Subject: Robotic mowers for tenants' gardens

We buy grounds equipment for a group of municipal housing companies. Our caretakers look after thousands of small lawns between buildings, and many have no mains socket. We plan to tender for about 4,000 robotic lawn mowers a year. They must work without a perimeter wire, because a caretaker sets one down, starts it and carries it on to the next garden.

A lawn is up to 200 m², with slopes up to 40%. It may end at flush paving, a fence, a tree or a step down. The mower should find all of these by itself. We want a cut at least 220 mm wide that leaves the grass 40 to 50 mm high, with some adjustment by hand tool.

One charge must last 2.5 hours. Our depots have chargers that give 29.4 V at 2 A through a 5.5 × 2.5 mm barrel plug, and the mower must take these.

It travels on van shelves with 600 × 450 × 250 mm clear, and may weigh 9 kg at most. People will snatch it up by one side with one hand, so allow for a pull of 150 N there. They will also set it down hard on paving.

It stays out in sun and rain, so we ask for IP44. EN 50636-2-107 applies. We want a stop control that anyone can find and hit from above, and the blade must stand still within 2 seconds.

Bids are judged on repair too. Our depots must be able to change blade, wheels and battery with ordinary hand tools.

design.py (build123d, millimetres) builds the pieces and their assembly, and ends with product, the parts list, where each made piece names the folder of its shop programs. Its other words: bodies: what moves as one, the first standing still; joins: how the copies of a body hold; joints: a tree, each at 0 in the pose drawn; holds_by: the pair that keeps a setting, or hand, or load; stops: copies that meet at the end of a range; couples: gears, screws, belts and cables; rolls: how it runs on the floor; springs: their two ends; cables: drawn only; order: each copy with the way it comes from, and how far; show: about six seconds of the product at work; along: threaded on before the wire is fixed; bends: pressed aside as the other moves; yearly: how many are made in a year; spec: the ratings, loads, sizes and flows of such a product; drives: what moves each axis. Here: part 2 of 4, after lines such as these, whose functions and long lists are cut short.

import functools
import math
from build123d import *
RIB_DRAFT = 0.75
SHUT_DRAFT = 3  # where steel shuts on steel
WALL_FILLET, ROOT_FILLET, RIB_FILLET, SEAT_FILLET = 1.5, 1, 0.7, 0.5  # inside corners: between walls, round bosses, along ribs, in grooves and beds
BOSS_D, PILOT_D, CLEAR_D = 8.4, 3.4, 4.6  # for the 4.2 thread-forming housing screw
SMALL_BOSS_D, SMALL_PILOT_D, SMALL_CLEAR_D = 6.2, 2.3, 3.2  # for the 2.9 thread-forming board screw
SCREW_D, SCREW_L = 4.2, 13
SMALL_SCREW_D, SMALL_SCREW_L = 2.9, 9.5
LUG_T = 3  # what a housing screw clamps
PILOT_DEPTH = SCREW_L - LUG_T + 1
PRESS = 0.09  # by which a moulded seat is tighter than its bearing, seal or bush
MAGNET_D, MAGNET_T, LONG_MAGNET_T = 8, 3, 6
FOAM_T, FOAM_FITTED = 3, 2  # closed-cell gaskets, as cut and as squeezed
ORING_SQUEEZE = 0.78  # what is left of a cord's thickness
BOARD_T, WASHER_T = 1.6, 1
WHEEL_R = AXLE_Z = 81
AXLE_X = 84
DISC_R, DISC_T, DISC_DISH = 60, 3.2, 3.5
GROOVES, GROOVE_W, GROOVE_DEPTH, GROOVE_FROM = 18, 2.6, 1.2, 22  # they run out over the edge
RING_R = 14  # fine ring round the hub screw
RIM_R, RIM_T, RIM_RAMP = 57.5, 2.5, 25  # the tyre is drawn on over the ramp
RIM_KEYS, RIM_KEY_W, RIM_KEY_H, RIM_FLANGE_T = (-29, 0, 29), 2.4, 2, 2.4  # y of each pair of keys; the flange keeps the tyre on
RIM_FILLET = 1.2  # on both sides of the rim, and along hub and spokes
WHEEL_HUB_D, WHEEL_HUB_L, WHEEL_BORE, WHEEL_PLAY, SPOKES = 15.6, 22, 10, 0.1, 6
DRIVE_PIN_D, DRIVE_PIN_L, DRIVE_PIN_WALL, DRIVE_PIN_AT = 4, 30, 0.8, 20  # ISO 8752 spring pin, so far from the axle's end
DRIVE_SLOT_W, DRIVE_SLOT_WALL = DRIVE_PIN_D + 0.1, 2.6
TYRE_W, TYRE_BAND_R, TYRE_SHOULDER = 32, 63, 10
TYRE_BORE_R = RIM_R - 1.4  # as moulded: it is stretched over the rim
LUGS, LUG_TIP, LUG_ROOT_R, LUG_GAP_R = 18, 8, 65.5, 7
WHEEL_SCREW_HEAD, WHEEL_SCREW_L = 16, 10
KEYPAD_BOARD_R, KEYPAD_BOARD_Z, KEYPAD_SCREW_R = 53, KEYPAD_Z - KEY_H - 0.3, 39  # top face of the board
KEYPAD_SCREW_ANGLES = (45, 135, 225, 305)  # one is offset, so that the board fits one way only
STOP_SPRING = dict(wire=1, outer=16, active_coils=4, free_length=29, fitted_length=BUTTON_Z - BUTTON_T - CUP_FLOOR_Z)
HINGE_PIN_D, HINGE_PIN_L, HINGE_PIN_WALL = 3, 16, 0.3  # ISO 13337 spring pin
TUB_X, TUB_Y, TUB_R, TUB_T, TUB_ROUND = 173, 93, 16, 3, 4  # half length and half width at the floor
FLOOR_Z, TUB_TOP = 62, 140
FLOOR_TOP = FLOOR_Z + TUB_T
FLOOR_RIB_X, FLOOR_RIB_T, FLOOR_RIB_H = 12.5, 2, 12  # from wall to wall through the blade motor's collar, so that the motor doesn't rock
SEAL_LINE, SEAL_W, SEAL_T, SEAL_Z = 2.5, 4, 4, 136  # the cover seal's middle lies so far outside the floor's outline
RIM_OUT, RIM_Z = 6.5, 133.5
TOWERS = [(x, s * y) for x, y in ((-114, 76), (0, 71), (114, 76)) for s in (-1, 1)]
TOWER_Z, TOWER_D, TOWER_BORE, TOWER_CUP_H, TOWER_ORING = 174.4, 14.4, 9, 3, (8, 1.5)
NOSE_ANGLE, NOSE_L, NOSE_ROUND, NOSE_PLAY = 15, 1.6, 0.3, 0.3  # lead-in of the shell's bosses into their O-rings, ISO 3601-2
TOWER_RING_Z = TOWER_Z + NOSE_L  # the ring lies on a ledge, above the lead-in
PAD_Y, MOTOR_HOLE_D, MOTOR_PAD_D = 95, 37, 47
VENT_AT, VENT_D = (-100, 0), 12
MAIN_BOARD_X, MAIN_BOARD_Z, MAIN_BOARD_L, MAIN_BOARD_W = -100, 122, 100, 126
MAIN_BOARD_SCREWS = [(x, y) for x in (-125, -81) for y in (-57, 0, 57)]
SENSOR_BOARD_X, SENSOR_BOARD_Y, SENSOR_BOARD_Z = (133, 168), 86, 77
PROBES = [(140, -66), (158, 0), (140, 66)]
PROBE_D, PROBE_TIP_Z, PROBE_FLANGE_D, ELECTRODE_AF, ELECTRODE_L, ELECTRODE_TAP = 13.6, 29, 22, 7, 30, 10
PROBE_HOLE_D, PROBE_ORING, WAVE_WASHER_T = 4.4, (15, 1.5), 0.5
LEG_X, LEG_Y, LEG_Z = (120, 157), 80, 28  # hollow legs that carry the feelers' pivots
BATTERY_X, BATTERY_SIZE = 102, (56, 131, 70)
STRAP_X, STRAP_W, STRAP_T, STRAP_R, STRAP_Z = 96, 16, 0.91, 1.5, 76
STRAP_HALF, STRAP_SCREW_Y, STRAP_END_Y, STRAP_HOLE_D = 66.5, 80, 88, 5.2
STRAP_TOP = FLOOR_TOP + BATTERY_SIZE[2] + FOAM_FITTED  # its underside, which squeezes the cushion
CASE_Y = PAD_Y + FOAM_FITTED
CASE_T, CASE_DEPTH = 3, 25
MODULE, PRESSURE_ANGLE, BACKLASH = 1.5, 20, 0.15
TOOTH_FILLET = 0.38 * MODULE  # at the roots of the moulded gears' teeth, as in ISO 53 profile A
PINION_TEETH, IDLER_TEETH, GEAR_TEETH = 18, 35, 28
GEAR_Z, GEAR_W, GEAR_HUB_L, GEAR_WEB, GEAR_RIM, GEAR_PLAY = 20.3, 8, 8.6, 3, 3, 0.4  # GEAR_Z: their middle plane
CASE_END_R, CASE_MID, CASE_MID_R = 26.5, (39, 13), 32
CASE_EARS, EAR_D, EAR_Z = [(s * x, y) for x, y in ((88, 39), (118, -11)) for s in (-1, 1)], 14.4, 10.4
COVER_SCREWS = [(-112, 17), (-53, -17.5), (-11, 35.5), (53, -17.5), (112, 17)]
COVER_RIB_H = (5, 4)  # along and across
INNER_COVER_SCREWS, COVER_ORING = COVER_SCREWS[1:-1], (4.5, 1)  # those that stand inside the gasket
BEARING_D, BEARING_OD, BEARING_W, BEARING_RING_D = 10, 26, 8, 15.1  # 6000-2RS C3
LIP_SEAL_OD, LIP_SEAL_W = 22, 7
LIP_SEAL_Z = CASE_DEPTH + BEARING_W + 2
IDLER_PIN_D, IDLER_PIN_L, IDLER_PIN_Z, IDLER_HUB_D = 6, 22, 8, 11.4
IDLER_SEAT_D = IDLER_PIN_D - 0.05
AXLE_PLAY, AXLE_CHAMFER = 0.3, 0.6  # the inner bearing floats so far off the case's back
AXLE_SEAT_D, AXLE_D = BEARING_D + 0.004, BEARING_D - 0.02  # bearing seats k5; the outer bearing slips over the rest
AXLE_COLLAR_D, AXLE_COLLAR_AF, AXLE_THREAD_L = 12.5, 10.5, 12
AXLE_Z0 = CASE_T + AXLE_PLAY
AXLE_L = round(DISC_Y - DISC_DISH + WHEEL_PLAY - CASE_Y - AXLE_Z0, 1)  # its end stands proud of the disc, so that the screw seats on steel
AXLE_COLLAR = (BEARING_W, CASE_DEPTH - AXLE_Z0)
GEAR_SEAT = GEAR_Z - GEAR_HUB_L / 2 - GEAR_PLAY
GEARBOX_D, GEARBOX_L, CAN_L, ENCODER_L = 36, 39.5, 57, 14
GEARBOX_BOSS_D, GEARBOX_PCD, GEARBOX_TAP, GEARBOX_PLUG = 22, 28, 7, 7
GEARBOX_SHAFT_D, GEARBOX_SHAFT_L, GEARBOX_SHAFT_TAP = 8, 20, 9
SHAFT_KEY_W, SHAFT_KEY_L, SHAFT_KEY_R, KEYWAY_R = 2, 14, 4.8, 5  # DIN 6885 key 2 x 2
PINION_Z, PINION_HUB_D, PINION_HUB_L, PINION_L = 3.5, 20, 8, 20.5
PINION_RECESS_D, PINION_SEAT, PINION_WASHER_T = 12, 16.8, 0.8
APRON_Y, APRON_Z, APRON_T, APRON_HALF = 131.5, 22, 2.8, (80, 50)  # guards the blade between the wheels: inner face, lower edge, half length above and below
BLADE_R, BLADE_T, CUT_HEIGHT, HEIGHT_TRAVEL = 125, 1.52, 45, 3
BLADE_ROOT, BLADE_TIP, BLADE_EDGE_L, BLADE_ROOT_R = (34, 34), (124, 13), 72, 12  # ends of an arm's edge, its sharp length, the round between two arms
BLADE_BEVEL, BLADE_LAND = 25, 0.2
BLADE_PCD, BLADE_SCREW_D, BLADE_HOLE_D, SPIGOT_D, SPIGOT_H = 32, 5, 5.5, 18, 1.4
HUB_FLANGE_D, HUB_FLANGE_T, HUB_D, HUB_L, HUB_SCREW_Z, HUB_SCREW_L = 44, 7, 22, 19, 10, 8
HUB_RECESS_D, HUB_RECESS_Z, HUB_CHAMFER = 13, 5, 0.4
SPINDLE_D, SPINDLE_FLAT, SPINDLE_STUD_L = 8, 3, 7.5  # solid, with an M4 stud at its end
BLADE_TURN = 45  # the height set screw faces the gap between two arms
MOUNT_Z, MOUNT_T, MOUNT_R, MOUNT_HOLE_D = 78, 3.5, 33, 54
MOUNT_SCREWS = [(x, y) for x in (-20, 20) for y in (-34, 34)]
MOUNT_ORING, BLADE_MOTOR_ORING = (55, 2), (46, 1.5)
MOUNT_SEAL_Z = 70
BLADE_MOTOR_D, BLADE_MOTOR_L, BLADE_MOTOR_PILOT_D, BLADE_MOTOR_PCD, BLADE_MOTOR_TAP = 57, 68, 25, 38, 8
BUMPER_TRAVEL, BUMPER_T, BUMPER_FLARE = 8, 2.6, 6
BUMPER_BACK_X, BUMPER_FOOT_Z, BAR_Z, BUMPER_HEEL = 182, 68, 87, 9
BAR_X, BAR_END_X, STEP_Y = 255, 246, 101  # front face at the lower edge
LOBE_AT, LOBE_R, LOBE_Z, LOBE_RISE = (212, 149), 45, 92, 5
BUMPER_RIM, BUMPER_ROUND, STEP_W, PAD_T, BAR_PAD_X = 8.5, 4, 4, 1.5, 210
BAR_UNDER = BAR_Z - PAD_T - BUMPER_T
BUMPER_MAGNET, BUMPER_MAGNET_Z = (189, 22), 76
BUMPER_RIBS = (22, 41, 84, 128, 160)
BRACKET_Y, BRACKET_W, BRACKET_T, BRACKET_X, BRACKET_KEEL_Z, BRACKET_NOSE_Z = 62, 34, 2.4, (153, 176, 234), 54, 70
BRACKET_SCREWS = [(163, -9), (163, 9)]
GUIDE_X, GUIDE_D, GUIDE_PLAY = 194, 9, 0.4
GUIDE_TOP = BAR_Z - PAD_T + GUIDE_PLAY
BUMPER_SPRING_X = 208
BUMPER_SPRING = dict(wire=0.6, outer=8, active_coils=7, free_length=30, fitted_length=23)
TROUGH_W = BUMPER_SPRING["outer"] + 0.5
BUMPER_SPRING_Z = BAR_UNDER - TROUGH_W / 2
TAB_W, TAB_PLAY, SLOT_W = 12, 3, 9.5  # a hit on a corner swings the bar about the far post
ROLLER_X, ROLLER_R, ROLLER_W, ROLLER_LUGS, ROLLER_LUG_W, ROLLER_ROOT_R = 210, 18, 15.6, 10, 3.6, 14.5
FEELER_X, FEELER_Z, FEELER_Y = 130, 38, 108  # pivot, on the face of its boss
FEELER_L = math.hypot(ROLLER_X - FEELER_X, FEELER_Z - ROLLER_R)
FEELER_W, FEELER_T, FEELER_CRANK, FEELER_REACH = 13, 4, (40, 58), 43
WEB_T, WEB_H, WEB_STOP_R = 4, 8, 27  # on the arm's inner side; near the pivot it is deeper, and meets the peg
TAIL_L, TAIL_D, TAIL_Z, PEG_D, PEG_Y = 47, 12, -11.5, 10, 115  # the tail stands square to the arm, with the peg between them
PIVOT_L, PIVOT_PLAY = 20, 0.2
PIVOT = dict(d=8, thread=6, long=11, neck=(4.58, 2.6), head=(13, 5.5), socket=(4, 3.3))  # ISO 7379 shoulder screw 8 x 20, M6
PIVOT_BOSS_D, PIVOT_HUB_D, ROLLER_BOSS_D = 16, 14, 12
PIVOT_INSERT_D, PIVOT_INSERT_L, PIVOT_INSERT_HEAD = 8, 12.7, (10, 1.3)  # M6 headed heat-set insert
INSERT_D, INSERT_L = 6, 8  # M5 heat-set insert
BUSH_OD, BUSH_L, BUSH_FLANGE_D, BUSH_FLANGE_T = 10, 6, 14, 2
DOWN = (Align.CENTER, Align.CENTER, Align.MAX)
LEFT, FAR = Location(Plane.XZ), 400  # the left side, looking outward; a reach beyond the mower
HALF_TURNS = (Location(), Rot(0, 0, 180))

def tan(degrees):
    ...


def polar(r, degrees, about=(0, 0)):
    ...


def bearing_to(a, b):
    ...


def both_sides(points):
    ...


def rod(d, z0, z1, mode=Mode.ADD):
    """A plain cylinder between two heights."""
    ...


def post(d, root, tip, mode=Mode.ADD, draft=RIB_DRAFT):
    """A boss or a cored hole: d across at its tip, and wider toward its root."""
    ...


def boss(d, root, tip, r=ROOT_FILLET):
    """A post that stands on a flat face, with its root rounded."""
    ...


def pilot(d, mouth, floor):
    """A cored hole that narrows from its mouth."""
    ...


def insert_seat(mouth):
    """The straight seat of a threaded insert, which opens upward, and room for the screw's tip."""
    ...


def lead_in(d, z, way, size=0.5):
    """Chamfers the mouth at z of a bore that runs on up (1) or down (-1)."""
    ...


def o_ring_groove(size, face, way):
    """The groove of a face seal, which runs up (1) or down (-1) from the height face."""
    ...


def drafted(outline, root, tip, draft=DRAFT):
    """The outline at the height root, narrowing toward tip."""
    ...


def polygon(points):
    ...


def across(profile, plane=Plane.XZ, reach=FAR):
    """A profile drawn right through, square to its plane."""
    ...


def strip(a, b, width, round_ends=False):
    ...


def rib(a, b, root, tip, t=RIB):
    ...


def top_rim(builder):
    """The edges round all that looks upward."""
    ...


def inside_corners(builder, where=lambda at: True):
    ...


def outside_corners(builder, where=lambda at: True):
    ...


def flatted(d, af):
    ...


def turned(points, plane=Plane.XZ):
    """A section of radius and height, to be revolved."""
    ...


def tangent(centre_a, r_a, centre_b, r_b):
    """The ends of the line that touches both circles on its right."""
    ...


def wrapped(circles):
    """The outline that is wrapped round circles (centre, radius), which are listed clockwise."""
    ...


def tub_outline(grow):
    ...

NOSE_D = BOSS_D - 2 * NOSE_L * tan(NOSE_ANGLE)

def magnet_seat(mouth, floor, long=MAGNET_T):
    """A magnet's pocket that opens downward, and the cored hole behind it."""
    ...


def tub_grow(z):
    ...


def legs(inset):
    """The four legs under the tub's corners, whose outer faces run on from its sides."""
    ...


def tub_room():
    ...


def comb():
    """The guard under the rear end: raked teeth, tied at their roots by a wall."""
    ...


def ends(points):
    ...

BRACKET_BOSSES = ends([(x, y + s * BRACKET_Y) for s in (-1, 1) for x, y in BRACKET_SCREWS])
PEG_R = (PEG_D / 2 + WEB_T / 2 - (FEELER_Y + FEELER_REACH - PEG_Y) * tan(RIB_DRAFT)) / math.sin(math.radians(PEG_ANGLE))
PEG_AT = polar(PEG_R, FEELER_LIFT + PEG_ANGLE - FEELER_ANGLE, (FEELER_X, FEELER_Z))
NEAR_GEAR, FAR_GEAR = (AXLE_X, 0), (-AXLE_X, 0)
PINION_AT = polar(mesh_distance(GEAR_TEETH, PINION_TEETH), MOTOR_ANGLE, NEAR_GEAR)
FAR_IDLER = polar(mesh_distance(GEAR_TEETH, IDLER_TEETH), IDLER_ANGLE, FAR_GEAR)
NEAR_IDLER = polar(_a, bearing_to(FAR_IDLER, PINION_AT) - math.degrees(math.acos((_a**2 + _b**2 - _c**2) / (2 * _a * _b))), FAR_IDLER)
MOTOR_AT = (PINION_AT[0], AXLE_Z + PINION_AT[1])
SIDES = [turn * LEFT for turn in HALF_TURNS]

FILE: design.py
@functools.cache
def make_tub():
    wall_y, leg_y, (battery_l, battery_w, _) = TUB_Y - 0.5, TUB_Y - 2.5, BATTERY_SIZE
    pads = [side * Pos(*MOTOR_AT) for side in SIDES]
    ears = [side * Pos(x, AXLE_Z + y) for side in SIDES for x, y in CASE_EARS]
    pivots, pegs = ([side * Pos(s * x, z) for side in SIDES for s in (-1, 1)] for x, z in ((FEELER_X, FEELER_Z), PEG_AT))
    with BuildPart() as tub:
        add(drafted(tub_outline(tub_grow(TUB_TOP)), TUB_TOP, FLOOR_Z))
        add(legs(0))
        fillet(inside_corners(tub), WALL_FILLET)
        fillet(outside_corners(tub, lambda at: abs(at.Z - FLOOR_Z) < 0.1), TUB_ROUND)
        add([turn * comb() for turn in HALF_TURNS])
        fillet(inside_corners(tub, lambda at: abs(at.Y) < LEG_Y - 5), WALL_FILLET)
        add(drafted(tub_outline(RIM_OUT), RIM_Z, TUB_TOP))  # rim with the groove for the cover seal
        add(drafted(tub_outline(RIM_OUT), RIM_Z, RIM_Z - 1.2, 78))
        fillet(inside_corners(tub, lambda at: at.Z > RIM_Z - 2), WALL_FILLET)
        with BuildPart(mode=Mode.SUBTRACT):
            add(drafted(tub_outline(SEAL_LINE + SEAL_W / 2 + 0.4), TUB_TOP, SEAL_Z, 2))
            add(drafted(tub_outline(SEAL_LINE - SEAL_W / 2 - 0.2), SEAL_Z, TUB_TOP, 2), mode=Mode.SUBTRACT)
        fillet(inside_corners(tub, lambda at: at.Z > RIM_Z), SEAT_FILLET)
        with Locations(*pads):
            post(MOTOR_PAD_D, wall_y, PAD_Y, draft=5)
        with Locations(*ears):
            post(BOSS_D, wall_y, CASE_Y + EAR_Z)
        with Locations(*pivots):
            post(PIVOT_BOSS_D, leg_y, FEELER_Y)
        with Locations(*pegs):  # the feelers' stops, each tied to its pivot
            post(PEG_D, leg_y, PEG_Y)
        for pivot, peg in [((s * FEELER_X, FEELER_Z), (s * PEG_AT[0], PEG_AT[1])) for s in (-1, 1)]:
            with Locations(*SIDES):
                way = bearing_to(pivot, peg)
                rib(polar(PIVOT_BOSS_D / 2 - 1, way, pivot), polar(PEG_R - PEG_D / 2 + 1, way, pivot), leg_y, FEELER_Y - 1, TUB_T)
        fillet(inside_corners(tub, lambda at: at.Z > FLOOR_Z), ROOT_FILLET)
        fillet(inside_corners(tub), RIB_FILLET)
        with Locations(*pads):
            rod(MOTOR_HOLE_D, TUB_Y - 2 * TUB_T, PAD_Y, Mode.SUBTRACT)
        with Locations(*ears):
            pilot(PILOT_D, CASE_Y + EAR_Z, CASE_Y + EAR_Z - PILOT_DEPTH - 1)
        with Locations(*pivots):
            rod(PIVOT_INSERT_D, FEELER_Y - PIVOT_INSERT_L, FEELER_Y, Mode.SUBTRACT)
            rod(PIVOT_INSERT_HEAD[0], FEELER_Y - PIVOT_INSERT_HEAD[1], FEELER_Y, Mode.SUBTRACT)
            post(PIVOT["thread"] + 1, FEELER_Y - PIVOT_INSERT_L, TUB_Y, Mode.SUBTRACT, 3)
        with Locations(*pegs):
            pilot(PEG_D - 4.6, PEG_Y, TUB_Y)
        add(tub_room(), mode=Mode.SUBTRACT)
        with Locations(*TOWERS):  # wells for the shell's screws; each ends in a cup that seals round the shell's boss
            cup, brim = BOSS_D + 2 * ORING_SQUEEZE * TOWER_ORING[1], TOWER_RING_Z + TOWER_CUP_H
            boss(TOWER_D, FLOOR_TOP, brim, WALL_FILLET)
            post(cup, brim, TOWER_RING_Z, Mode.SUBTRACT)
            post(cup, brim, brim - 1.2, Mode.SUBTRACT, NOSE_ANGLE)
            post(NOSE_D + 2 * NOSE_PLAY, TOWER_RING_Z, TOWER_Z, Mode.SUBTRACT, NOSE_ANGLE)
            post(TOWER_BORE, FLOOR_Z, TOWER_Z - LUG_T, Mode.SUBTRACT)
            rod(CLEAR_D, TOWER_Z - LUG_T, TOWER_Z, Mode.SUBTRACT)
        with Locations(*MAIN_BOARD_SCREWS):
            step = MAIN_BOARD_Z - SMALL_SCREW_L
            boss(SMALL_BOSS_D + 4, FLOOR_TOP, step)
            boss(SMALL_BOSS_D, step, MAIN_BOARD_Z)
            post(SMALL_BOSS_D - 0.4, FLOOR_Z, step - 2.2, Mode.SUBTRACT)
            pilot(SMALL_PILOT_D, MAIN_BOARD_Z, step)
        boss(MOUNT_HOLE_D + 6.4, FLOOR_TOP, MOUNT_Z, WALL_FILLET)  # collar for the blade motor's mount
        for x in (-FLOOR_RIB_X, FLOOR_RIB_X):
            rib((x, TUB_T / 2 - TUB_Y), (x, TUB_Y - TUB_T / 2), FLOOR_TOP, FLOOR_TOP + FLOOR_RIB_H, FLOOR_RIB_T)
        post(MOUNT_HOLE_D, FLOOR_Z, MOUNT_Z, Mode.SUBTRACT)
        lead_in(MOUNT_HOLE_D, MOUNT_Z, -1, 0.3)
        for places, top in ((MOUNT_SCREWS, MOUNT_Z), (both_sides([(STRAP_X, STRAP_SCREW_Y)]), STRAP_Z)):
            with Locations(*places):
                boss(BOSS_D, FLOOR_TOP, top)
                pilot(PILOT_D, top, FLOOR_Z + 1.2 if top < MOUNT_Z else FLOOR_TOP)
        with Locations(*ends(PROBES)):
            boss(BOSS_D + 1, FLOOR_TOP, SENSOR_BOARD_Z)
            post(PROBE_HOLE_D, FLOOR_Z, SENSOR_BOARD_Z, Mode.SUBTRACT)
        with Locations(*BRACKET_BOSSES):
            boss(BOSS_D, FLOOR_TOP, FLOOR_Z + PILOT_DEPTH + 2)
            pilot(PILOT_D, FLOOR_Z, FLOOR_Z + PILOT_DEPTH)
        for s in (-1, 1):  # pocket for the battery
            x, y = BATTERY_X + s * (battery_l / 2 + 1.2), s * (battery_w / 2 + 1.2)
            rib((x, -50), (x, 50), FLOOR_TOP, FLOOR_TOP + 9)
            rib((BATTERY_X - 24, y), (BATTERY_X + 1, y), FLOOR_TOP, FLOOR_TOP + 9)
        fillet(inside_corners(tub, lambda at: abs(at.Z - FLOOR_TOP) < 0.1 and abs(at.Y) < LEG_Y - 5), RIB_FILLET)
        with Locations(VENT_AT):
            rod(VENT_D / 3, FLOOR_Z, FLOOR_TOP, Mode.SUBTRACT)
    return tub.part


def make_cover_seal():
    with BuildPart() as seal:
        with BuildSketch():
            add(tub_outline(SEAL_LINE + SEAL_W / 2))
            add(tub_outline(SEAL_LINE - SEAL_W / 2), mode=Mode.SUBTRACT)
        extrude(amount=SEAL_T)
    return seal.part


def make_probe_cap():
    with BuildPart() as cap:
        post(PROBE_D, 0, PROBE_TIP_Z - FLOOR_Z)
        fillet(cap.edges().group_by(Axis.Z)[0], 5.5)
        rod(PROBE_FLANGE_D, -3, 0)
        o_ring_groove(PROBE_ORING, 0, -1)
        with BuildSketch(mode=Mode.PRIVATE) as socket:
            RegularPolygon(ELECTRODE_AF / 2 + 0.04 + ELECTRODE_L * tan(RIB_DRAFT), 6, major_radius=False, rotation=30)
        add(drafted(socket.sketch, 0, -ELECTRODE_L, RIB_DRAFT), mode=Mode.SUBTRACT)
    return cap.part


def make_battery_strap():
    half = [(STRAP_END_Y, STRAP_T / 2), (STRAP_HALF + STRAP_T / 2, STRAP_T / 2), (STRAP_HALF + STRAP_T / 2, STRAP_TOP - STRAP_Z + STRAP_T / 2)]
    with BuildPart() as strap:
        with BuildSketch(Plane.YZ):
            with BuildLine():
                FilletPolyline(*half, *[(-y, z) for y, z in half[::-1]], radius=STRAP_R + STRAP_T / 2)
            trace(line_width=STRAP_T)
        extrude(amount=STRAP_W / 2, both=True)
        with Locations(*both_sides([(0, STRAP_SCREW_Y)])):
            rod(STRAP_HOLE_D, 0, STRAP_T, Mode.SUBTRACT)
    return strap.part


def make_cushion():
    with BuildPart() as cushion:
        with BuildSketch():
            RectangleRounded(STRAP_W, BATTERY_SIZE[1] - 10, 2)
        extrude(amount=FOAM_T)
    return cushion.part


def make_main_board():
    with BuildPart() as board:
        with BuildSketch():
            RectangleRounded(MAIN_BOARD_L, MAIN_BOARD_W, 3)
            with Locations(*[(x - MAIN_BOARD_X, y) for x, y in MAIN_BOARD_SCREWS]):
                Circle(SMALL_CLEAR_D / 2, mode=Mode.SUBTRACT)
        extrude(amount=BOARD_T)
    return board.part


SENSOR_BOARD_PLAN = both_sides([(SENSOR_BOARD_X[0], SENSOR_BOARD_Y), (SENSOR_BOARD_X[1] - 8, SENSOR_BOARD_Y), (SENSOR_BOARD_X[1], SENSOR_BOARD_Y - 8)])


def make_sensor_board():
    with BuildPart() as board:
        with BuildSketch():
            add(polygon(SENSOR_BOARD_PLAN[::-1]))
            with Locations(*PROBES):
                Circle(4.3 / 2, mode=Mode.SUBTRACT)
        extrude(amount=BOARD_T)
    return board.part


def make_keypad_board():
    with BuildPart() as board:
        with BuildSketch():
            Circle(KEYPAD_BOARD_R)
            with Locations(*[polar(KEYPAD_SCREW_R, a) for a in KEYPAD_SCREW_ANGLES]):
                Circle(SMALL_CLEAR_D / 2, mode=Mode.SUBTRACT)
        extrude(amount=BOARD_T)
    return board.part


# ======== Wheel drive units


def gear_outline(teeth, backlash=BACKLASH, fillet_r=0):
    """Involute teeth, the first one on +x, with their roots rounded by fillet_r."""
    pitch = MODULE * teeth / 2
    base, root, tip = pitch * math.cos(math.radians(PRESSURE_ANGLE)), pitch - 1.25 * MODULE, pitch + MODULE
    involute = lambda r: math.degrees(math.tan(a := math.acos(min(base / r, 1))) - a)
    half = lambda r: 90 / teeth - math.degrees(backlash / (2 * pitch)) + involute(pitch) - involute(r)
    foot = root + fillet_r
    start = max(base, foot)
    toe = half(start) + math.degrees(fillet_r / foot)
    radii = [start + (tip - start) * f for f in (0, 0.1, 0.35, 0.65, 1)]
    edges = []
    for k in range(teeth):
        at = 360 * k / teeth
        for s in (-1, 1):
            edges.append(Edge.make_spline([Vector(polar(r, at + s * half(r))) for r in radii]))
            if start > foot:
                edges.append(Edge.make_line(polar(foot, at + s * half(start)), polar(start, at + s * half(start))))
            if fillet_r:
                edges.append(Edge.make_tangent_arc(polar(root, at + s * toe), polar(1, at + s * (toe - 90)), polar(foot, at + s * half(start))))
        edges.append(Edge.make_three_point_arc(*[polar(tip, at + s * half(tip)) for s in (-1, 0, 1)]))
        edges.append(Edge.make_three_point_arc(*[polar(root, at + a) for a in (toe, 180 / teeth, 360 / teeth - toe)]))
    return Face(Wire.combine(edges)[0])


def webbed_gear(teeth, hub_d):
    """A moulded gear about its middle plane: rim, web and hub."""
    rim_r = MODULE * (teeth / 2 - 1.25) - GEAR_RIM
    with BuildPart() as gear:
        extrude(gear_outline(teeth, fillet_r=TOOTH_FILLET), GEAR_W / 2, both=True)
        for s in (-1, 1):
            post(2 * rim_r, s * GEAR_W / 2, s * GEAR_WEB / 2, Mode.SUBTRACT, 2)
            post(hub_d, s * GEAR_WEB / 2, s * GEAR_HUB_L / 2, draft=2)
    return gear.part


def make_wheel_gear():
    with BuildPart() as gear:
        add(webbed_gear(GEAR_TEETH, AXLE_COLLAR_D + 5))
        extrude(flatted(AXLE_COLLAR_D + 0.1, AXLE_COLLAR_AF + 0.1), GEAR_HUB_L / 2, both=True, mode=Mode.SUBTRACT)
        for s in (-1, 1):
            lead_in(AXLE_COLLAR_D + 0.1, s * GEAR_HUB_L / 2, -s, 0.4)
    return gear.part


def make_idler():
    with BuildPart() as idler:
        add(webbed_gear(IDLER_TEETH, IDLER_HUB_D))
        rod(IDLER_PIN_D + 0.2, -GEAR_HUB_L / 2, GEAR_HUB_L / 2, Mode.SUBTRACT)
        for s in (-1, 1):
            lead_in(IDLER_PIN_D + 0.2, s * GEAR_HUB_L / 2, -s, 0.4)
    return idler.part


def make_pinion():
    with BuildPart() as pinion:
        rod(PINION_HUB_D, 0, PINION_HUB_L)
        extrude(Pos(0, 0, PINION_HUB_L) * gear_outline(PINION_TEETH), PINION_L - PINION_HUB_L, dir=(0, 0, 1))
        rod(GEARBOX_SHAFT_D, 0, PINION_L, Mode.SUBTRACT)
        lead_in(GEARBOX_SHAFT_D, 0, 1)
        rod(PINION_RECESS_D, PINION_SEAT, PINION_L, Mode.SUBTRACT)  # for the end screw and its washer
        Box(KEYWAY_R, SHAFT_KEY_W, PINION_L, align=(Align.MIN, Align.CENTER, Align.MIN), mode=Mode.SUBTRACT)
    return pinion.part


def make_axle():
    start, end = AXLE_COLLAR
    with BuildPart() as axle:
        rod(AXLE_SEAT_D, 0, end + BEARING_W)
        rod(AXLE_D, 0, AXLE_L)
        rims = axle.edges().filter_by(GeomType.CIRCLE).group_by(Axis.Z)
        chamfer(rims[0] + rims[-1], AXLE_CHAMFER)
        rod(AXLE_COLLAR_D, start, end)
        with Locations(*[(s * (AXLE_COLLAR_AF / 2 + 2), 0, end) for s in (-1, 1)]):  # flats for the gear
            Box(4, 2 * AXLE_COLLAR_D, end - GEAR_SEAT + AXLE_Z0, align=DOWN, mode=Mode.SUBTRACT)
        with Locations(Pos(0, 0, AXLE_L - DRIVE_PIN_AT) * LEFT):  # for the pin that drives the wheel
            rod(DRIVE_PIN_D, -AXLE_D, AXLE_D, Mode.SUBTRACT)
        rod(5, AXLE_L - AXLE_THREAD_L, AXLE_L, Mode.SUBTRACT)  # M5 for the wheel's screw
        rod(4.2, AXLE_L - AXLE_THREAD_L - 3, AXLE_L, Mode.SUBTRACT)
        lead_in(5, AXLE_L, -1, 0.3)
    return axle.part


def case_outline(grow):
    x, y = CASE_MID
    return wrapped([(FAR_GEAR, CASE_END_R + grow), ((-x, y), CASE_MID_R + grow), ((x, y), CASE_MID_R + grow), (NEAR_GEAR, CASE_END_R + grow)])


def nearest_gear(at):
    return (math.copysign(AXLE_X, at[0]), 0)


MOTOR_SCREWS = [polar(GEARBOX_PCD / 2, 45 + 90 * k, PINION_AT) for k in range(4)]


@functools.cache
def make_gear_case():
    top, end_screws = CASE_DEPTH - FOAM_FITTED, (COVER_SCREWS[0], COVER_SCREWS[-1])
    with BuildPart() as case:
        add(drafted(case_outline(top * tan(RIB_DRAFT)), 0, top, RIB_DRAFT))
        with BuildSketch(mode=Mode.PRIVATE) as ears:
            for places, wide in ((CASE_EARS, EAR_D + 1), (end_screws, BOSS_D + 2)):
                for at in places:
                    add(strip(at, nearest_gear(at), wide, True))
        extrude(ears.sketch, CASE_T)
        add(drafted(case_outline(-CASE_T), top, CASE_T, RIB_DRAFT), mode=Mode.SUBTRACT)
        fillet(inside_corners(case, lambda at: at.Z > CASE_T - 0.1), WALL_FILLET)
        with BuildPart():
            with Locations(*CASE_EARS):  # cups that go over the tub's bosses
                boss(EAR_D, CASE_T, EAR_Z + LUG_T)
            with Locations(*end_screws):
                boss(BOSS_D, CASE_T, CASE_DEPTH, RIB_FILLET)
            extrude(ears.sketch, CASE_DEPTH, mode=Mode.INTERSECT)
        with Locations(*CASE_EARS):
            post(BOSS_D + 0.8, 0, EAR_Z, Mode.SUBTRACT)
            rod(CLEAR_D + 0.4, EAR_Z, EAR_Z + LUG_T, Mode.SUBTRACT)
        with Locations(*INNER_COVER_SCREWS):
            boss(BOSS_D, CASE_T, CASE_DEPTH)
        with Locations(*COVER_SCREWS):
            pilot(PILOT_D, CASE_DEPTH, CASE_DEPTH - PILOT_DEPTH)
            pilot(PILOT_D + 1, 0, CASE_DEPTH - PILOT_DEPTH - CASE_T)
        with Locations(NEAR_GEAR, FAR_GEAR):
            boss(BEARING_OD + 5, CASE_T, CASE_T + BEARING_W, WALL_FILLET)
            rod(BEARING_OD - PRESS, CASE_T, CASE_T + BEARING_W, Mode.SUBTRACT)
            post(BEARING_OD - 6, CASE_T, CASE_T - 1, Mode.SUBTRACT, 10)
            lead_in(BEARING_OD - PRESS, CASE_T + BEARING_W, -1)
        with Locations(NEAR_IDLER, FAR_IDLER):
            boss(IDLER_HUB_D, CASE_T, GEAR_SEAT, WALL_FILLET)
            rod(IDLER_SEAT_D, IDLER_PIN_Z, GEAR_SEAT, Mode.SUBTRACT)
            pilot(IDLER_PIN_D, 0, IDLER_PIN_Z - CASE_T)
            lead_in(IDLER_SEAT_D, GEAR_SEAT, -1)
        with Locations(PINION_AT):
            rod(GEARBOX_BOSS_D + 0.1, 0, CASE_T, Mode.SUBTRACT)
        with Locations(*MOTOR_SCREWS):
            rod(3.4, 0, CASE_T, Mode.SUBTRACT)
    return case.part


def make_case_gasket():
    with BuildPart() as gasket:
        with BuildSketch():
            add(case_outline(0.1))
            add(case_outline(-CASE_T - 0.1), mode=Mode.SUBTRACT)
        extrude(amount=FOAM_T)
    return gasket.part


def make_motor_gasket():
    with BuildPart() as gasket:
        with BuildSketch():
            Circle(MOTOR_PAD_D / 2)
            Circle(GEARBOX_D / 2 + 0.1, mode=Mode.SUBTRACT)
        extrude(amount=FOAM_T)
    return gasket.part


APRON_TOP, APRON_OUT = -CASE_END_R - 0.3, APRON_Y - CASE_Y - CASE_DEPTH
APRON_KNEE = (APRON_TOP - APRON_OUT * tan(SHUT_DRAFT), APRON_OUT)


def behind_apron(wall):
    """All that lies between the blade and so deep in the gear cover's apron, which steps out past the blade's tips."""
    plan = [(APRON_HALF[0], APRON_TOP + 2 * APRON_T), (APRON_HALF[0], APRON_TOP - APRON_T), (APRON_HALF[1], APRON_Z - AXLE_Z)]
    block = drafted(polygon([*[(-x, y) for x, y in plan], *plan[::-1]]), 0, APRON_OUT + APRON_T, SHUT_DRAFT)
    with BuildSketch() as profile:
        add(polygon([(APRON_TOP + wall, 0), (APRON_KNEE[0] + wall, APRON_OUT + wall), (-FAR, APRON_OUT + wall), (-FAR, 0)]))
        fillet(profile.vertices().sort_by(Axis.X)[-2], WALL_FILLET + wall)
    return block & across(profile.sketch, Plane.YZ)


@functools.cache
def make_gear_cover():
    seal_z, pin_z = LIP_SEAL_Z - CASE_DEPTH, IDLER_PIN_Z + IDLER_PIN_L - CASE_DEPTH + 1
    with BuildPart() as cover:
        with BuildSketch():
            add(case_outline(0.3))
            for at in (COVER_SCREWS[0], COVER_SCREWS[-1]):
                add(strip(at, nearest_gear(at), BOSS_D + 2, True))
            with Locations(*COVER_SCREWS):
                Circle(CLEAR_D / 2 + 0.2, mode=Mode.SUBTRACT)
        extrude(amount=LUG_T)
        add(behind_apron(APRON_T) - behind_apron(0))
        fillet(inside_corners(cover, lambda at: abs(at.X) < 1), WALL_FILLET)
        rib((-AXLE_X, 0), (AXLE_X, 0), LUG_T, LUG_T + COVER_RIB_H[0])
        for at in (NEAR_IDLER, FAR_IDLER):
            rib((at[0], APRON_TOP + 1), (at[0], 38), LUG_T, LUG_T + COVER_RIB_H[1])
        with Locations(NEAR_GEAR, FAR_GEAR):
            post(BEARING_OD + 5, LUG_T, seal_z + 0.5)
            post(LIP_SEAL_OD + 5, seal_z, seal_z + LIP_SEAL_W + 0.3)
        with Locations(NEAR_IDLER, FAR_IDLER):  # the idlers' pins dowel the cover to the case
            post(IDLER_HUB_D, LUG_T, pin_z + 2.5)
        fillet(inside_corners(cover, lambda at: at.Z > LUG_T - 0.1 and (abs(at.X) < APRON_HALF[0] - 2 or at.Y > APRON_TOP + 2 * APRON_T)), RIB_FILLET)
        with Locations(*INNER_COVER_SCREWS):  # recesses for their O-rings
            rod(COVER_ORING[0] + 2.4 * COVER_ORING[1], 0, ORING_SQUEEZE * COVER_ORING[1], Mode.SUBTRACT)
        with Locations(NEAR_GEAR, FAR_GEAR):
            rod(BEARING_OD - PRESS, 0, BEARING_W, Mode.SUBTRACT)
            post(LIP_SEAL_OD - 3, 0, seal_z, Mode.SUBTRACT, 3)
            rod(LIP_SEAL_OD - PRESS, seal_z, seal_z + LIP_SEAL_W + 0.3, Mode.SUBTRACT)
            lead_in(BEARING_OD - PRESS, 0, 1)
            lead_in(LIP_SEAL_OD - PRESS, seal_z + LIP_SEAL_W + 0.3, -1)
        with Locations(NEAR_IDLER, FAR_IDLER):
            rod(IDLER_PIN_D + 0.1, 0, pin_z, Mode.SUBTRACT)
            lead_in(IDLER_PIN_D + 0.1, 0, 1)
    return cover.part


# ======== Wheels: z outward, from the disc's outermost face


def dish_z(r):
    return -DISC_DISH * min(1, (DISC_R - 5 - r) / (DISC_R - 5 - RING_R - 3))


def rim_keys():
    """Their sides all lie one way, so that the rim's two slides draw off."""
    with BuildSketch() as keys:
        for y in RIM_KEYS:
            with Locations((0, y)):
                Rectangle(2 * (math.sqrt(RIM_R**2 - y**2) + RIM_KEY_H), RIM_KEY_W)
        Circle(TYRE_BORE_R - 0.2, mode=Mode.SUBTRACT)
    return keys.sketch


@functools.cache
def make_wheel_disc():
    flat, crest, seat = RING_R + 3, DISC_R - 5, -DISC_DISH - DISC_T
    end, pin, reach = seat - WHEEL_HUB_L, WHEEL_PLAY - DISC_DISH - DRIVE_PIN_AT, DRIVE_PIN_L / 2
    with BuildPart() as disc:
        with BuildSketch(Plane.XZ):
            with BuildLine():
                Polyline((crest, 0), (flat, -DISC_DISH), (0, -DISC_DISH), (0, seat), (flat, seat), (RIM_R - RIM_T, -DISC_T), (DISC_R, -DISC_T))
                Bezier((crest, 0), (DISC_R - 0.5, 0.3), (DISC_R, -DISC_T))
            make_face()
        revolve(axis=Axis.Z)
        with BuildPart():  # rim with its flange and keys
            post(2 * RIM_R, -DISC_T, -TYRE_W)
            post(2 * (DISC_R - RIM_FLANGE_T * tan(RIM_RAMP)), RIM_FLANGE_T - TYRE_W, -TYRE_W, draft=RIM_RAMP)
            post(2 * (RIM_R - RIM_T), -TYRE_W, -DISC_T, Mode.SUBTRACT)
        fillet(inside_corners(disc, lambda at: math.hypot(at.X, at.Y) > RIM_R), RIM_FILLET)
        extrude(Pos(0, 0, -TYRE_W) * rim_keys(), TYRE_W - DISC_T, dir=(0, 0, 1))
        with BuildPart():  # hub, spokes and the lug in which the axle's pin lies
            post(WHEEL_HUB_D, seat + 0.5, end)
            with PolarLocations(0, SPOKES, 30):
                rib((WHEEL_HUB_D / 2 - 1, 0), (RIM_R - 1, 0), 0, seat - 12)
            add(drafted(strip((0, 0.7 - reach), (0, reach - 0.7), DRIVE_SLOT_W + 2 * (DRIVE_SLOT_WALL - end * tan(RIB_DRAFT) / 2), True), 0, end, RIB_DRAFT))
            revolve(turned([(0, seat + 0.5), (flat, seat + 0.5), (RIM_R, 0.5 - DISC_T), (RIM_R, -FAR), (0, -FAR)]), Axis.Z, mode=Mode.INTERSECT)
        fillet(inside_corners(disc, lambda at: math.hypot(at.X, at.Y) < RIM_R - 1), RIM_FILLET)
        with BuildPart(mode=Mode.SUBTRACT):  # the pin's slot; the hub's ring is left as its seat
            add(drafted(strip((0, -reach - 0.4), (0, reach + 0.4), DRIVE_SLOT_W + 2 * (pin - end) * tan(RIB_DRAFT)), end, seat, RIB_DRAFT))
            post(WHEEL_HUB_D, seat, pin + DRIVE_PIN_D / 2, Mode.SUBTRACT)
        fillet(inside_corners(disc, lambda at: math.hypot(at.X, at.Y) < reach + 1), RIB_FILLET)
        rod(WHEEL_BORE, end, -DISC_DISH, Mode.SUBTRACT)
        lead_in(WHEEL_BORE, end, 1)
        with BuildSketch(Plane.XY.offset(-DISC_DISH)):
            Circle(RING_R + 0.6)
            Circle(RING_R - 0.6, mode=Mode.SUBTRACT)
        extrude(amount=-0.5, mode=Mode.SUBTRACT)
        slope = math.degrees(math.atan2(DISC_DISH, crest - flat))
        groove = drafted(strip((0, 0), (DISC_R + 2 - GROOVE_FROM, 0), GROOVE_W + 0.6), 1, -GROOVE_DEPTH, 12)
        with PolarLocations(GROOVE_FROM, GROOVES):
            add(Location((0, 0, dish_z(GROOVE_FROM)), (0, -slope, 0)) * groove, mode=Mode.SUBTRACT)
    return disc.part


@functools.cache
def make_tyre():
    outer, inner = -1.5, -1.5 - TYRE_W
    section = [(TYRE_BORE_R, RIM_FLANGE_T - TYRE_W), (DISC_R + 0.2, RIM_FLANGE_T - TYRE_W), (DISC_R + 0.2, inner), (WHEEL_R - 4, inner), (WHEEL_R, inner + 4), (WHEEL_R, outer - TYRE_SHOULDER), (TYRE_BAND_R + 1.5, outer - 1.5), (TYRE_BAND_R, outer), (DISC_R + 0.2, outer), (DISC_R + 0.2, -DISC_T), (TYRE_BORE_R, -DISC_T)]
    mouth = polar(WHEEL_R, 180 / LUGS - math.degrees(LUG_TIP / 2 / WHEEL_R))
    centre = (LUG_ROOT_R + LUG_GAP_R, 0)
    with BuildPart() as tyre:
        revolve(turned(section), Axis.Z)
        with BuildSketch(mode=Mode.PRIVATE) as gap:
            with BuildLine():
                flank = tangent(centre, LUG_GAP_R, mouth, 0)[0]
                ThreePointArc(flank, (LUG_ROOT_R, 0), (flank[0], -flank[1]))
                Polyline(both_sides([flank, mouth, (WHEEL_R + 2, mouth[1])]))
            make_face()
        with PolarLocations(0, LUGS):
            add(Solid.extrude(gap.sketch.face(), (0, 0, inner)), mode=Mode.SUBTRACT)
        extrude(rim_keys(), TYRE_W, dir=(0, 0, -1), mode=Mode.SUBTRACT)  # keyways
    return tyre.part


# ======== Blade drive


BLADE_MOTOR_SCREWS = [polar(BLADE_MOTOR_PCD / 2, 90 * k) for k in range(4)]
BLADE_SCREWS = [polar(BLADE_PCD / 2, BLADE_TURN + 90 * k) for k in range(4)]


def make_motor_mount():
    nose = MOUNT_SEAL_Z - MOUNT_Z
    with BuildPart() as mount:
        with BuildSketch(mode=Mode.PRIVATE) as plate:
            Circle(MOUNT_R)
            for at in MOUNT_SCREWS:
                add(strip((0, 0), at, 14, True))
        add(drafted(plate.sketch, 0, MOUNT_T))
        post(MOUNT_HOLE_D - 0.8, 0, FLOOR_Z + 3 - MOUNT_Z)  # skirt against wound grass, and pilot in the tub's collar
        post(MOUNT_HOLE_D - 5.4, FLOOR_Z + 3 - MOUNT_Z, 0, Mode.SUBTRACT)
        post(LIP_SEAL_OD + 5.4, 0, nose - 0.3)
        rod(LIP_SEAL_OD - PRESS, nose - 0.3, nose + LIP_SEAL_W, Mode.SUBTRACT)
        lead_in(LIP_SEAL_OD - PRESS, nose - 0.3, 1)
        post(LIP_SEAL_OD - 3, nose, MOUNT_T, Mode.SUBTRACT, 3)
        rod(BLADE_MOTOR_PILOT_D + 0.1, MOUNT_T - 2.3, MOUNT_T, Mode.SUBTRACT)
        o_ring_groove(MOUNT_ORING, 0, 1)
        o_ring_groove(BLADE_MOTOR_ORING, MOUNT_T, -1)  # outside the motor's screws
        with Locations(*MOUNT_SCREWS, *BLADE_MOTOR_SCREWS):
            rod(CLEAR_D, 0, MOUNT_T, Mode.SUBTRACT)
    return mount.part


def make_blade_hub():
    with BuildPart() as hub:
        rod(HUB_FLANGE_D, 0, HUB_FLANGE_T)
        rod(HUB_D, 0, HUB_L)
        rod(SPIGOT_D, -SPIGOT_H, 0)
        rims = hub.edges().filter_by(GeomType.CIRCLE)
        chamfer([*rims.group_by(Axis.Z)[0], *rims.group_by(Axis.Z)[-1], *rims.group_by(SortBy.RADIUS)[-1]], HUB_CHAMFER)
        rod(SPINDLE_D, 0, HUB_L, Mode.SUBTRACT)
        lead_in(SPINDLE_D, HUB_L, -1, 0.3)
        rod(HUB_RECESS_D, -SPIGOT_H, HUB_RECESS_Z, Mode.SUBTRACT)
        with Locations(*BLADE_SCREWS):
            rod(BLADE_SCREW_D, 0, HUB_FLANGE_T, Mode.SUBTRACT)
        with Locations(Location((0, 0, HUB_SCREW_Z), (0, 90, 0))):
            rod(5, 0, HUB_D, Mode.SUBTRACT)  # M5 set screw
    return hub.part


def quarter_turns(points):
    return [polar(math.hypot(*p), bearing_to((0, 0), p) + 90 * k) for k in range(4) for p in points]


def blade_outline():
    (root_x, root_y), (tip_x, tip_y) = BLADE_ROOT, BLADE_TIP
    with BuildSketch() as sketch:
        add(polygon(quarter_turns([(root_x, -root_y), (tip_x, -tip_y), BLADE_TIP])))
        fillet(sketch.vertices().filter_by(lambda v: math.hypot(v.X, v.Y) < BLADE_R / 2), BLADE_ROOT_R)
        Circle(SPIGOT_D / 2 + 0.1, mode=Mode.SUBTRACT)
        with PolarLocations(BLADE_PCD / 2, 4):
            Circle(BLADE_HOLE_D / 2, mode=Mode.SUBTRACT)
    return sketch.sketch

def blade_edges(sharp=BLADE_EDGE_L):
    """Each cutting edge, with the steel on its left, run on past the arm's tip."""
    way = bearing_to(BLADE_ROOT, BLADE_TIP)
    (ax, ay), (bx, by) = polar(-sharp, way, BLADE_TIP), polar(4, way, BLADE_TIP)
    points = quarter_turns([(ax, -ay), (bx, -by), (bx, by), (ax, ay)])
    return list(zip(points[::2], points[1::2]))


def make_blade():
    wide = (BLADE_T - BLADE_LAND) / tan(BLADE_BEVEL)
    with BuildPart() as blade:
        extrude(blade_outline(), BLADE_T, dir=(0, 0, 1))
        for a, b in blade_edges():
            way = Vector(b) - Vector(a)
            square = Plane(a, x_dir=Vector(0, 0, 1).cross(way), z_dir=way)
            wedge = [(-5, BLADE_LAND - 5 * tan(BLADE_BEVEL)), (wide, BLADE_T), (-5, BLADE_T)]
            extrude(square * polygon(wedge), way.length, dir=way, mode=Mode.SUBTRACT)
    return blade.part


# ======== Bumpers and feelers, drawn for the rear end


def bar_front(grow, y):
    """Where the bar's front lies at y, at its lower edge."""
    radius = (STEP_Y**2 + (BAR_X - BAR_END_X) ** 2) / (2 * (BAR_X - BAR_END_X))
    return BAR_X - radius + math.sqrt((radius + grow) ** 2 - y**2), y


def bar_outline(grow, back, y0, y1):
    with BuildSketch() as sketch:
        with BuildLine():
            Polyline(bar_front(grow, y1), (back, y1), (back, y0), bar_front(grow, y0))
            ThreePointArc(*[bar_front(grow, y) for y in (y0, (y0 + y1) / 2, y1)])
        make_face()
    return sketch.sketch


def lobe_outline(grow, back):
    """A corner lobe on the right side, at the bumper's lower edge."""
    (x, y), r = LOBE_AT, LOBE_R + grow
    with BuildSketch() as sketch:
        with BuildLine():
            heel = polar(r, -55, LOBE_AT)
            Polyline((x, y + r), (back, y + r), (back, heel[1]), heel)
            ThreePointArc(heel, (x + r, y), (x, y + r))
        make_face()
    return sketch.sketch


def corner_outline(grow, back, start):
    """A corner's field inside the rim, from y = start outward."""
    return (lobe_outline(grow, back) + bar_outline(grow, back, start, LOBE_AT[1])).clean()


LOBE_TOP = Location((0, STEP_Y, LOBE_Z), (LOBE_RISE, 0, 0)) * Pos(0, -STEP_Y)


def under_bumper(depth):
    """All that lies lower than so far under the bumper's top."""
    lobe_z = lambda y: LOBE_Z - depth + (y - STEP_Y) * tan(LOBE_RISE)
    edge = [(STEP_Y - STEP_W + 0.7 * depth, BAR_Z - depth), (STEP_Y + 0.7 * depth, lobe_z(STEP_Y + 0.7 * depth)), (FAR, lobe_z(FAR)), (FAR, 0)]
    return across(polygon([*edge, *[(-y, z) for y, z in edge[::-1]]]), Plane.YZ)


def bumper_body(inset, depth):
    """The bumper as a solid, run on past its back edge."""
    back, high, blocks = BUMPER_BACK_X - 20, LOBE_Z + 12, []
    for outline in (bar_outline(-inset, back, -LOBE_AT[1], LOBE_AT[1]), lobe_outline(-inset, back + 2)):
        with BuildPart() as block:
            add(drafted(outline, BUMPER_FOOT_Z, high, BUMPER_FLARE))
            add(under_bumper(depth), mode=Mode.INTERSECT)
            if not inset:
                fillet([e for e in top_rim(block) if e.geom_type != GeomType.LINE or e.center().Y > LOBE_AT[1] + LOBE_R / 2 and e.center().X > BUMPER_BACK_X], BUMPER_ROUND)
        blocks.append(block.part)
    return blocks[0] + blocks[1] + blocks[1].mirror(Plane.XZ)


def behind_bumper():
    """All that lies behind the bumper's open back, which ends in a round heel."""
    x, z, r = BUMPER_BACK_X, BUMPER_FOOT_Z, BUMPER_HEEL
    with BuildSketch() as profile:
        with BuildLine():
            Polyline((x + r, z), (FAR, z), (FAR, 0), (0, 0), (0, FAR), (x + (FAR - z - r) * tan(SHUT_DRAFT), FAR), (x, z + r))
            Bezier((x, z + r), (x + 1, z + 1), (x + r, z))
        make_face()
    return across(profile.sketch)


@functools.cache
def make_bumper_bar():
    spring_end, plate = BUMPER_SPRING_X + BUMPER_SPRING["fitted_length"], PAD_T + BUMPER_T
    inner = bumper_body(BUMPER_T / 2, PAD_T + BUMPER_T / 2)  # up to the middle of the wall
    with BuildPart() as ribs:
        for y in [s * y for y in BUMPER_RIBS for s in (-1, 1)]:
            rib((BUMPER_BACK_X + 1.5, y), (FAR, y), LOBE_Z + 6 if abs(y) > STEP_Y else BAR_Z, BUMPER_MAGNET_Z + 1 + max(0, abs(y) - STEP_Y) * tan(LOBE_RISE) * 2)
        add(inner, mode=Mode.INTERSECT)
    with BuildPart() as bar:
        add(bumper_body(0, 0))
        add(bumper_body(BUMPER_T, plate), mode=Mode.SUBTRACT)
        add(behind_bumper(), mode=Mode.SUBTRACT)
        fillet(inside_corners(bar, inner.is_inside), WALL_FILLET)
        add(ribs.part)
        with Locations(*both_sides([BUMPER_MAGNET])):
            post(MAGNET_D + 3.4, BAR_UNDER, BUMPER_MAGNET_Z)
        with Locations(*both_sides([(0, BRACKET_Y)])):  # tabs for the springs
            rib((spring_end + 1, -TAB_W / 2), (spring_end + 1, TAB_W / 2), BAR_UNDER, BUMPER_SPRING_Z - TROUGH_W / 2 + 0.5, 2)
        fillet(inside_corners(bar, inner.is_inside), RIB_FILLET)
        edge = 0.3 - BUMPER_RIM  # recesses for the pads
        extrude(Pos(0, 0, BAR_Z - PAD_T) * bar_outline(edge, 0, STEP_W - STEP_Y, STEP_Y - STEP_W), PAD_T, dir=(0, 0, 1), mode=Mode.SUBTRACT)
        recess = Solid.extrude(LOBE_TOP * Pos(0, 0, -PAD_T) * corner_outline(edge, 0, STEP_Y - STEP_W).face(), (0, 0, 2 * PAD_T))
        add([recess, recess.mirror(Plane.XZ)], mode=Mode.SUBTRACT)
        with Locations(*both_sides([BUMPER_MAGNET])):
            magnet_seat(BUMPER_MAGNET_Z, BAR_UNDER, LONG_MAGNET_T)
        with Locations(*both_sides([(0, BRACKET_Y)])):  # guide slots
            short = (SLOT_W - GUIDE_D - 0.1) / 2
            slot = strip((GUIDE_X + short, 0), (GUIDE_X + BUMPER_TRAVEL - short, 0), SLOT_W, True)
            add(Solid.extrude(Pos(0, 0, BAR_UNDER) * slot.face(), (0, 0, BUMPER_T)), mode=Mode.SUBTRACT)
    return bar.part


def make_bar_pad():
    with BuildPart() as pad:
        extrude(bar_outline(-BUMPER_RIM, BAR_PAD_X, STEP_W + 0.3 - STEP_Y, STEP_Y - STEP_W - 0.3), PAD_T, dir=(0, 0, 1))
    return pad.part


def make_corner_pad():
    with BuildPart() as pad:
        extrude(corner_outline(-BUMPER_RIM, BUMPER_BACK_X + 1.5, STEP_Y), PAD_T, dir=(0, 0, 1))
    return pad.part


def under_bracket():
    """All that lies under a bracket's keel."""
    _, back, nose = BRACKET_X
    return across(polygon([(0, 0), (FAR, 0), (FAR, BRACKET_NOSE_Z), (nose - 2 * BRACKET_T, BRACKET_NOSE_Z), (back, BRACKET_KEEL_Z), (0, BRACKET_KEEL_Z)]))


def make_bumper_bracket():
    (heel, back, nose), t, top, r = BRACKET_X, BRACKET_T, BAR_UNDER, BRACKET_T / 2
    bays = ((BUMPER_SPRING_X, TROUGH_W), (BUMPER_SPRING_X + BUMPER_SPRING["fitted_length"] - BUMPER_TRAVEL - 1.5, TAB_W + 2 * TAB_PLAY))  # for the spring, and for the bar's tab

    def block(inset):
        """Foot and deck as a solid, with all of its corners rounded."""
        foot, low = FLOOR_Z - LUG_T * inset / t, BRACKET_KEEL_Z - t
        with BuildPart() as solid:
            add(drafted(strip((heel + inset, 0), (nose - inset, 0), BRACKET_W - 2 * inset), low, top - inset))
            add(across(polygon([(0, foot), (back + inset, foot), (back + inset + 0.4, top), (0, top)])), mode=Mode.SUBTRACT)
            fillet(inside_corners(solid), r + inset)
            fillet(outside_corners(solid, lambda at: at.Z > low + 1), r + t - inset)
        return solid.part

    with BuildPart() as trough:
        for start, wide in bays:
            add(drafted(strip((start - t, 0), (nose - r, 0), wide + 2 * t), top - t, top - TROUGH_W - t))
        fillet(outside_corners(trough, lambda at: at.Z < top - t - 1 and at.X < nose - t), r + 1)
        with Locations((GUIDE_X, 0)):
            post(GUIDE_D, top - t, GUIDE_TOP - SCREW_L - t)
    with BuildPart() as bracket:
        add(block(0))
        add([under_bracket(), block(t)], mode=Mode.SUBTRACT)
        add(trough.part)
        fillet(inside_corners(bracket, lambda at: at.Z > BRACKET_NOSE_Z + 1), ROOT_FILLET)
        for start, wide in bays:
            add(drafted(strip((start - 0.15, 0), (nose + 1, 0), wide + 0.3), top, top - TROUGH_W), mode=Mode.SUBTRACT)
        fillet(inside_corners(bracket, lambda at: at.X > BUMPER_SPRING_X + 1 and at.Z > BRACKET_NOSE_Z + 1), r)
        fillet(inside_corners(bracket, lambda at: at.Z > BRACKET_NOSE_Z + 1), SEAT_FILLET)
        with Locations((GUIDE_X, 0)):
            rod(GUIDE_D - GUIDE_PLAY + 0.1, top, GUIDE_TOP)
            pilot(PILOT_D, GUIDE_TOP, GUIDE_TOP - SCREW_L)
        with Locations(*BRACKET_SCREWS):
            rod(CLEAR_D + 0.4, FLOOR_Z - LUG_T, FLOOR_Z, Mode.SUBTRACT)
    return bracket.part


def under_arm(depth):
    """All that lies further in than so far behind the cranked plate's outer face."""
    (bend, unbend), low, high = FEELER_CRANK, PIVOT_L - PIVOT_PLAY, FEELER_REACH
    back = (FEELER_T - depth) * tan(bearing_to((bend, low), (unbend, high)) / 2)
    return across(polygon([(-FAR, low - depth), (-FAR, -FAR), (FAR, -FAR), (FAR, high - depth), (unbend - back, high - depth), (bend - back, low - depth)]))


def feeler_arm(hand):
    """x from the pivot to the roller, z outward from the tub; the tail lies on that side of x."""
    low, high, tail = PIVOT_L - PIVOT_PLAY, FEELER_REACH, (0, hand * TAIL_L)
    bend, unbend = FEELER_CRANK
    knee = (bend + WEB_H * tan(bearing_to((bend, low), (unbend, high)) / 2), low - FEELER_T - WEB_H)
    with BuildPart() as shallow:
        add(under_arm(FEELER_T + WEB_H))
        post(2 * WEB_STOP_R, low, 0, Mode.SUBTRACT)
        add(across(polygon([(0, 0), (WEB_STOP_R, 0), knee, (0, low)]), reach=WEB_T), mode=Mode.SUBTRACT)  # the deep web runs out in a ramp toward the roller
    with BuildPart() as webs:
        for end in ((FEELER_L, 0), tail):
            rib((0, 0), end, high, 1, WEB_T)
        add(under_arm(FEELER_T), mode=Mode.INTERSECT)
        add(shallow.part, mode=Mode.SUBTRACT)
    with BuildPart() as arm:
        with BuildSketch(mode=Mode.PRIVATE) as plan:
            for end in ((FEELER_L, 0), tail):
                add(strip((0, 0), end, FEELER_W + 1, True))
            Circle(PIVOT_HUB_D / 2 + 2)
        add(drafted(plan.sketch, low - FEELER_T, high, RIB_DRAFT))
        add(under_arm(0), mode=Mode.INTERSECT)
        add(under_arm(FEELER_T), mode=Mode.SUBTRACT)
        add(webs.part)
        post(PIVOT_HUB_D, low - FEELER_T, PIVOT_PLAY)
        for z in (0, PIVOT_L):
            post(PIVOT["d"] + 0.12, z, PIVOT_L / 2, Mode.SUBTRACT, 0.6)
        lead_in(PIVOT["d"] + 0.3, low, -1, 0.3)
        with Locations((FEELER_L, 0)):
            post(ROLLER_BOSS_D, high - FEELER_T, high - INSERT_L - 5)
            insert_seat(high)
        with Locations(tail):  # carries the magnet past the tub's wall
            post(TAIL_D, low - FEELER_T, TAIL_Z)
            post(TAIL_D - 5, low, TAIL_Z + LONG_MAGNET_T + 2, Mode.SUBTRACT)
            rod(MAGNET_D + 0.1, TAIL_Z, TAIL_Z + LONG_MAGNET_T, Mode.SUBTRACT)
            lead_in(MAGNET_D + 0.1, TAIL_Z, 1, 0.3)
    return arm.part


def make_feeler_arm():
    return feeler_arm(1)


def make_mirrored_feeler_arm():
    return feeler_arm(-1)


def make_feeler_roller():
    with BuildPart() as roller:
        with BuildSketch(mode=Mode.PRIVATE) as tread:
            Circle(ROLLER_ROOT_R)
            with PolarLocations(ROLLER_R / 2, ROLLER_LUGS):
                Rectangle(ROLLER_R, ROLLER_LUG_W)
            Circle(ROLLER_R, mode=Mode.INTERSECT)
        add(drafted(tread.sketch, 0, ROLLER_W, RIB_DRAFT))
        post(2 * ROLLER_ROOT_R - 4.6, 0, ROLLER_W - 2.4, Mode.SUBTRACT)
        post(BUSH_FLANGE_D + 0.6, ROLLER_W - 2.4, 0)
        post(BUSH_OD - 1.8, 0, ROLLER_W, Mode.SUBTRACT, 2)
        for z, way in ((0, 1), (ROLLER_W, -1)):
            rod(BUSH_OD - PRESS, z, z + way * (BUSH_L - 1), Mode.SUBTRACT)
            lead_in(BUSH_OD - PRESS, z, way)
    return roller.part


def coil(spring):
    with BuildPart() as tube:
        rod(spring["outer"], 0, spring["fitted_length"])
        rod(spring["outer"] - 2 * spring["wire"], 0, spring["fitted_length"], Mode.SUBTRACT)
    return tube.part


def make_bumper_spring():
    return coil(BUMPER_SPRING)


def make_stop_spring():
    return coil(STOP_SPRING)


# ======== Bought parts


def screw(d, length, head_d, head_h, crown_d, socket, point=None):
    """A pan or button head screw; a point makes it thread-forming."""
    tip, taper = point or (0.78 * d, 0.12 * d)
    brim = head_h * (0.45 if crown_d > head_d / 2 else 0.15)
    with BuildPart() as part:
        with BuildSketch(Plane.XZ):
            with BuildLine():
                Polyline((crown_d / 2, head_h), (0, head_h), (0, -length), (tip / 2, -length), (d / 2, taper - length), (d / 2, 0), (head_d / 2, 0), (head_d / 2, brim))
                RadiusArc((crown_d / 2, head_h), (head_d / 2, brim), 1.3 * math.hypot((head_d - crown_d) / 2, head_h - brim))
            make_face()
        revolve(axis=Axis.Z)
        with BuildSketch(Plane.XY.offset(head_h)):
            RegularPolygon(socket / 2, 6, major_radius=False)
        extrude(amount=-0.6 * head_h, mode=Mode.SUBTRACT)
    return part.part


def make_housing_screw():
    return screw(SCREW_D, SCREW_L, 8, 3.4, 5.2, 3, (0.8, 3.4))


def make_board_screw():
    return screw(SMALL_SCREW_D, SMALL_SCREW_L, 5.5, 2.4, 3.6, 2, (0.6, 2.3))


def make_gear_motor_screw():
    return screw(3, 8, 5.6, 2.4, 3.4, 2)


def make_probe_screw():
    return screw(4, 25, 8, 3.1, 4.9, 2.5)


def make_blade_motor_screw():
    return screw(4, 10, 7.6, 2.2, 3.1, 2.5)


def make_blade_screw():
    return screw(BLADE_SCREW_D, 8, 9.5, 2.75, 4, 3)


def make_wheel_screw():
    return screw(5, WHEEL_SCREW_L, WHEEL_SCREW_HEAD, 4.5, 5.5, 4)


def set_screw(d, length):
    with BuildPart() as part:
        rod(d, -length, 0)
        chamfer(part.edges().group_by(Axis.Z)[0], 0.12 * d)
        with BuildSketch():
            RegularPolygon(d / 4, 6, major_radius=False)
        extrude(amount=-0.4 * length, mode=Mode.SUBTRACT)
    return part.part


def make_hub_screw():
    return set_screw(5, HUB_SCREW_L)


def ring(bore, outside, length, edge=0):
    with BuildPart() as part:
        rod(outside, 0, length)
        if edge:
            chamfer(part.edges().filter_by(GeomType.CIRCLE), edge)
        if bore:
            rod(bore, 0, length, Mode.SUBTRACT)
    return part.part


def make_guide_washer():
    return ring(5.3, 15, WASHER_T)


def make_spindle_washer():
    return ring(4.3, 12, WASHER_T)


def make_pinion_washer():
    return ring(3.7, 11, PINION_WASHER_T)


def make_spindle_nut():
    with BuildPart() as nut:
        with BuildSketch():
            RegularPolygon(3.5, 6, major_radius=False)
        extrude(amount=3.2)
        post(5.6, 3.2, 5, draft=15)  # collar with the nylon ring
        rod(4, 0, 5, Mode.SUBTRACT)
    return nut.part


def make_wave_washer():
    return ring(4.3, 9, WAVE_WASHER_T)


def make_idler_pin():
    return ring(0, IDLER_PIN_D, IDLER_PIN_L, 0.6)


def spring_pin(d, length, wall):
    with BuildPart() as pin:
        rod(d, -length, 0)
        chamfer(pin.edges().filter_by(GeomType.CIRCLE), wall / 2)
        rod(d - 2 * wall, -length, 0, Mode.SUBTRACT)
        with Locations((0, -d / 2)):
            Box(0.12 * d, d, length, align=DOWN, mode=Mode.SUBTRACT)
    return pin.part


def make_hinge_pin():
    return spring_pin(HINGE_PIN_D, HINGE_PIN_L, HINGE_PIN_WALL)


def make_drive_pin():
    return spring_pin(DRIVE_PIN_D, DRIVE_PIN_L, DRIVE_PIN_WALL)


def make_magnet():
    return ring(0, MAGNET_D, MAGNET_T, 0.2)


def make_long_magnet():
    return ring(0, MAGNET_D, LONG_MAGNET_T, 0.2)


def make_vent():
    return ring(0, VENT_D, 0.3)


def make_inner_ring():
    return ring(BEARING_D, BEARING_RING_D, BEARING_W)


def make_outer_ring():
    return ring(BEARING_RING_D + 0.2, BEARING_OD, BEARING_W, 0.3)


def make_insert():
    with BuildPart() as insert:
        rod(INSERT_D, -INSERT_L, 0)
        rod(5, -INSERT_L, 0, Mode.SUBTRACT)
    return insert.part
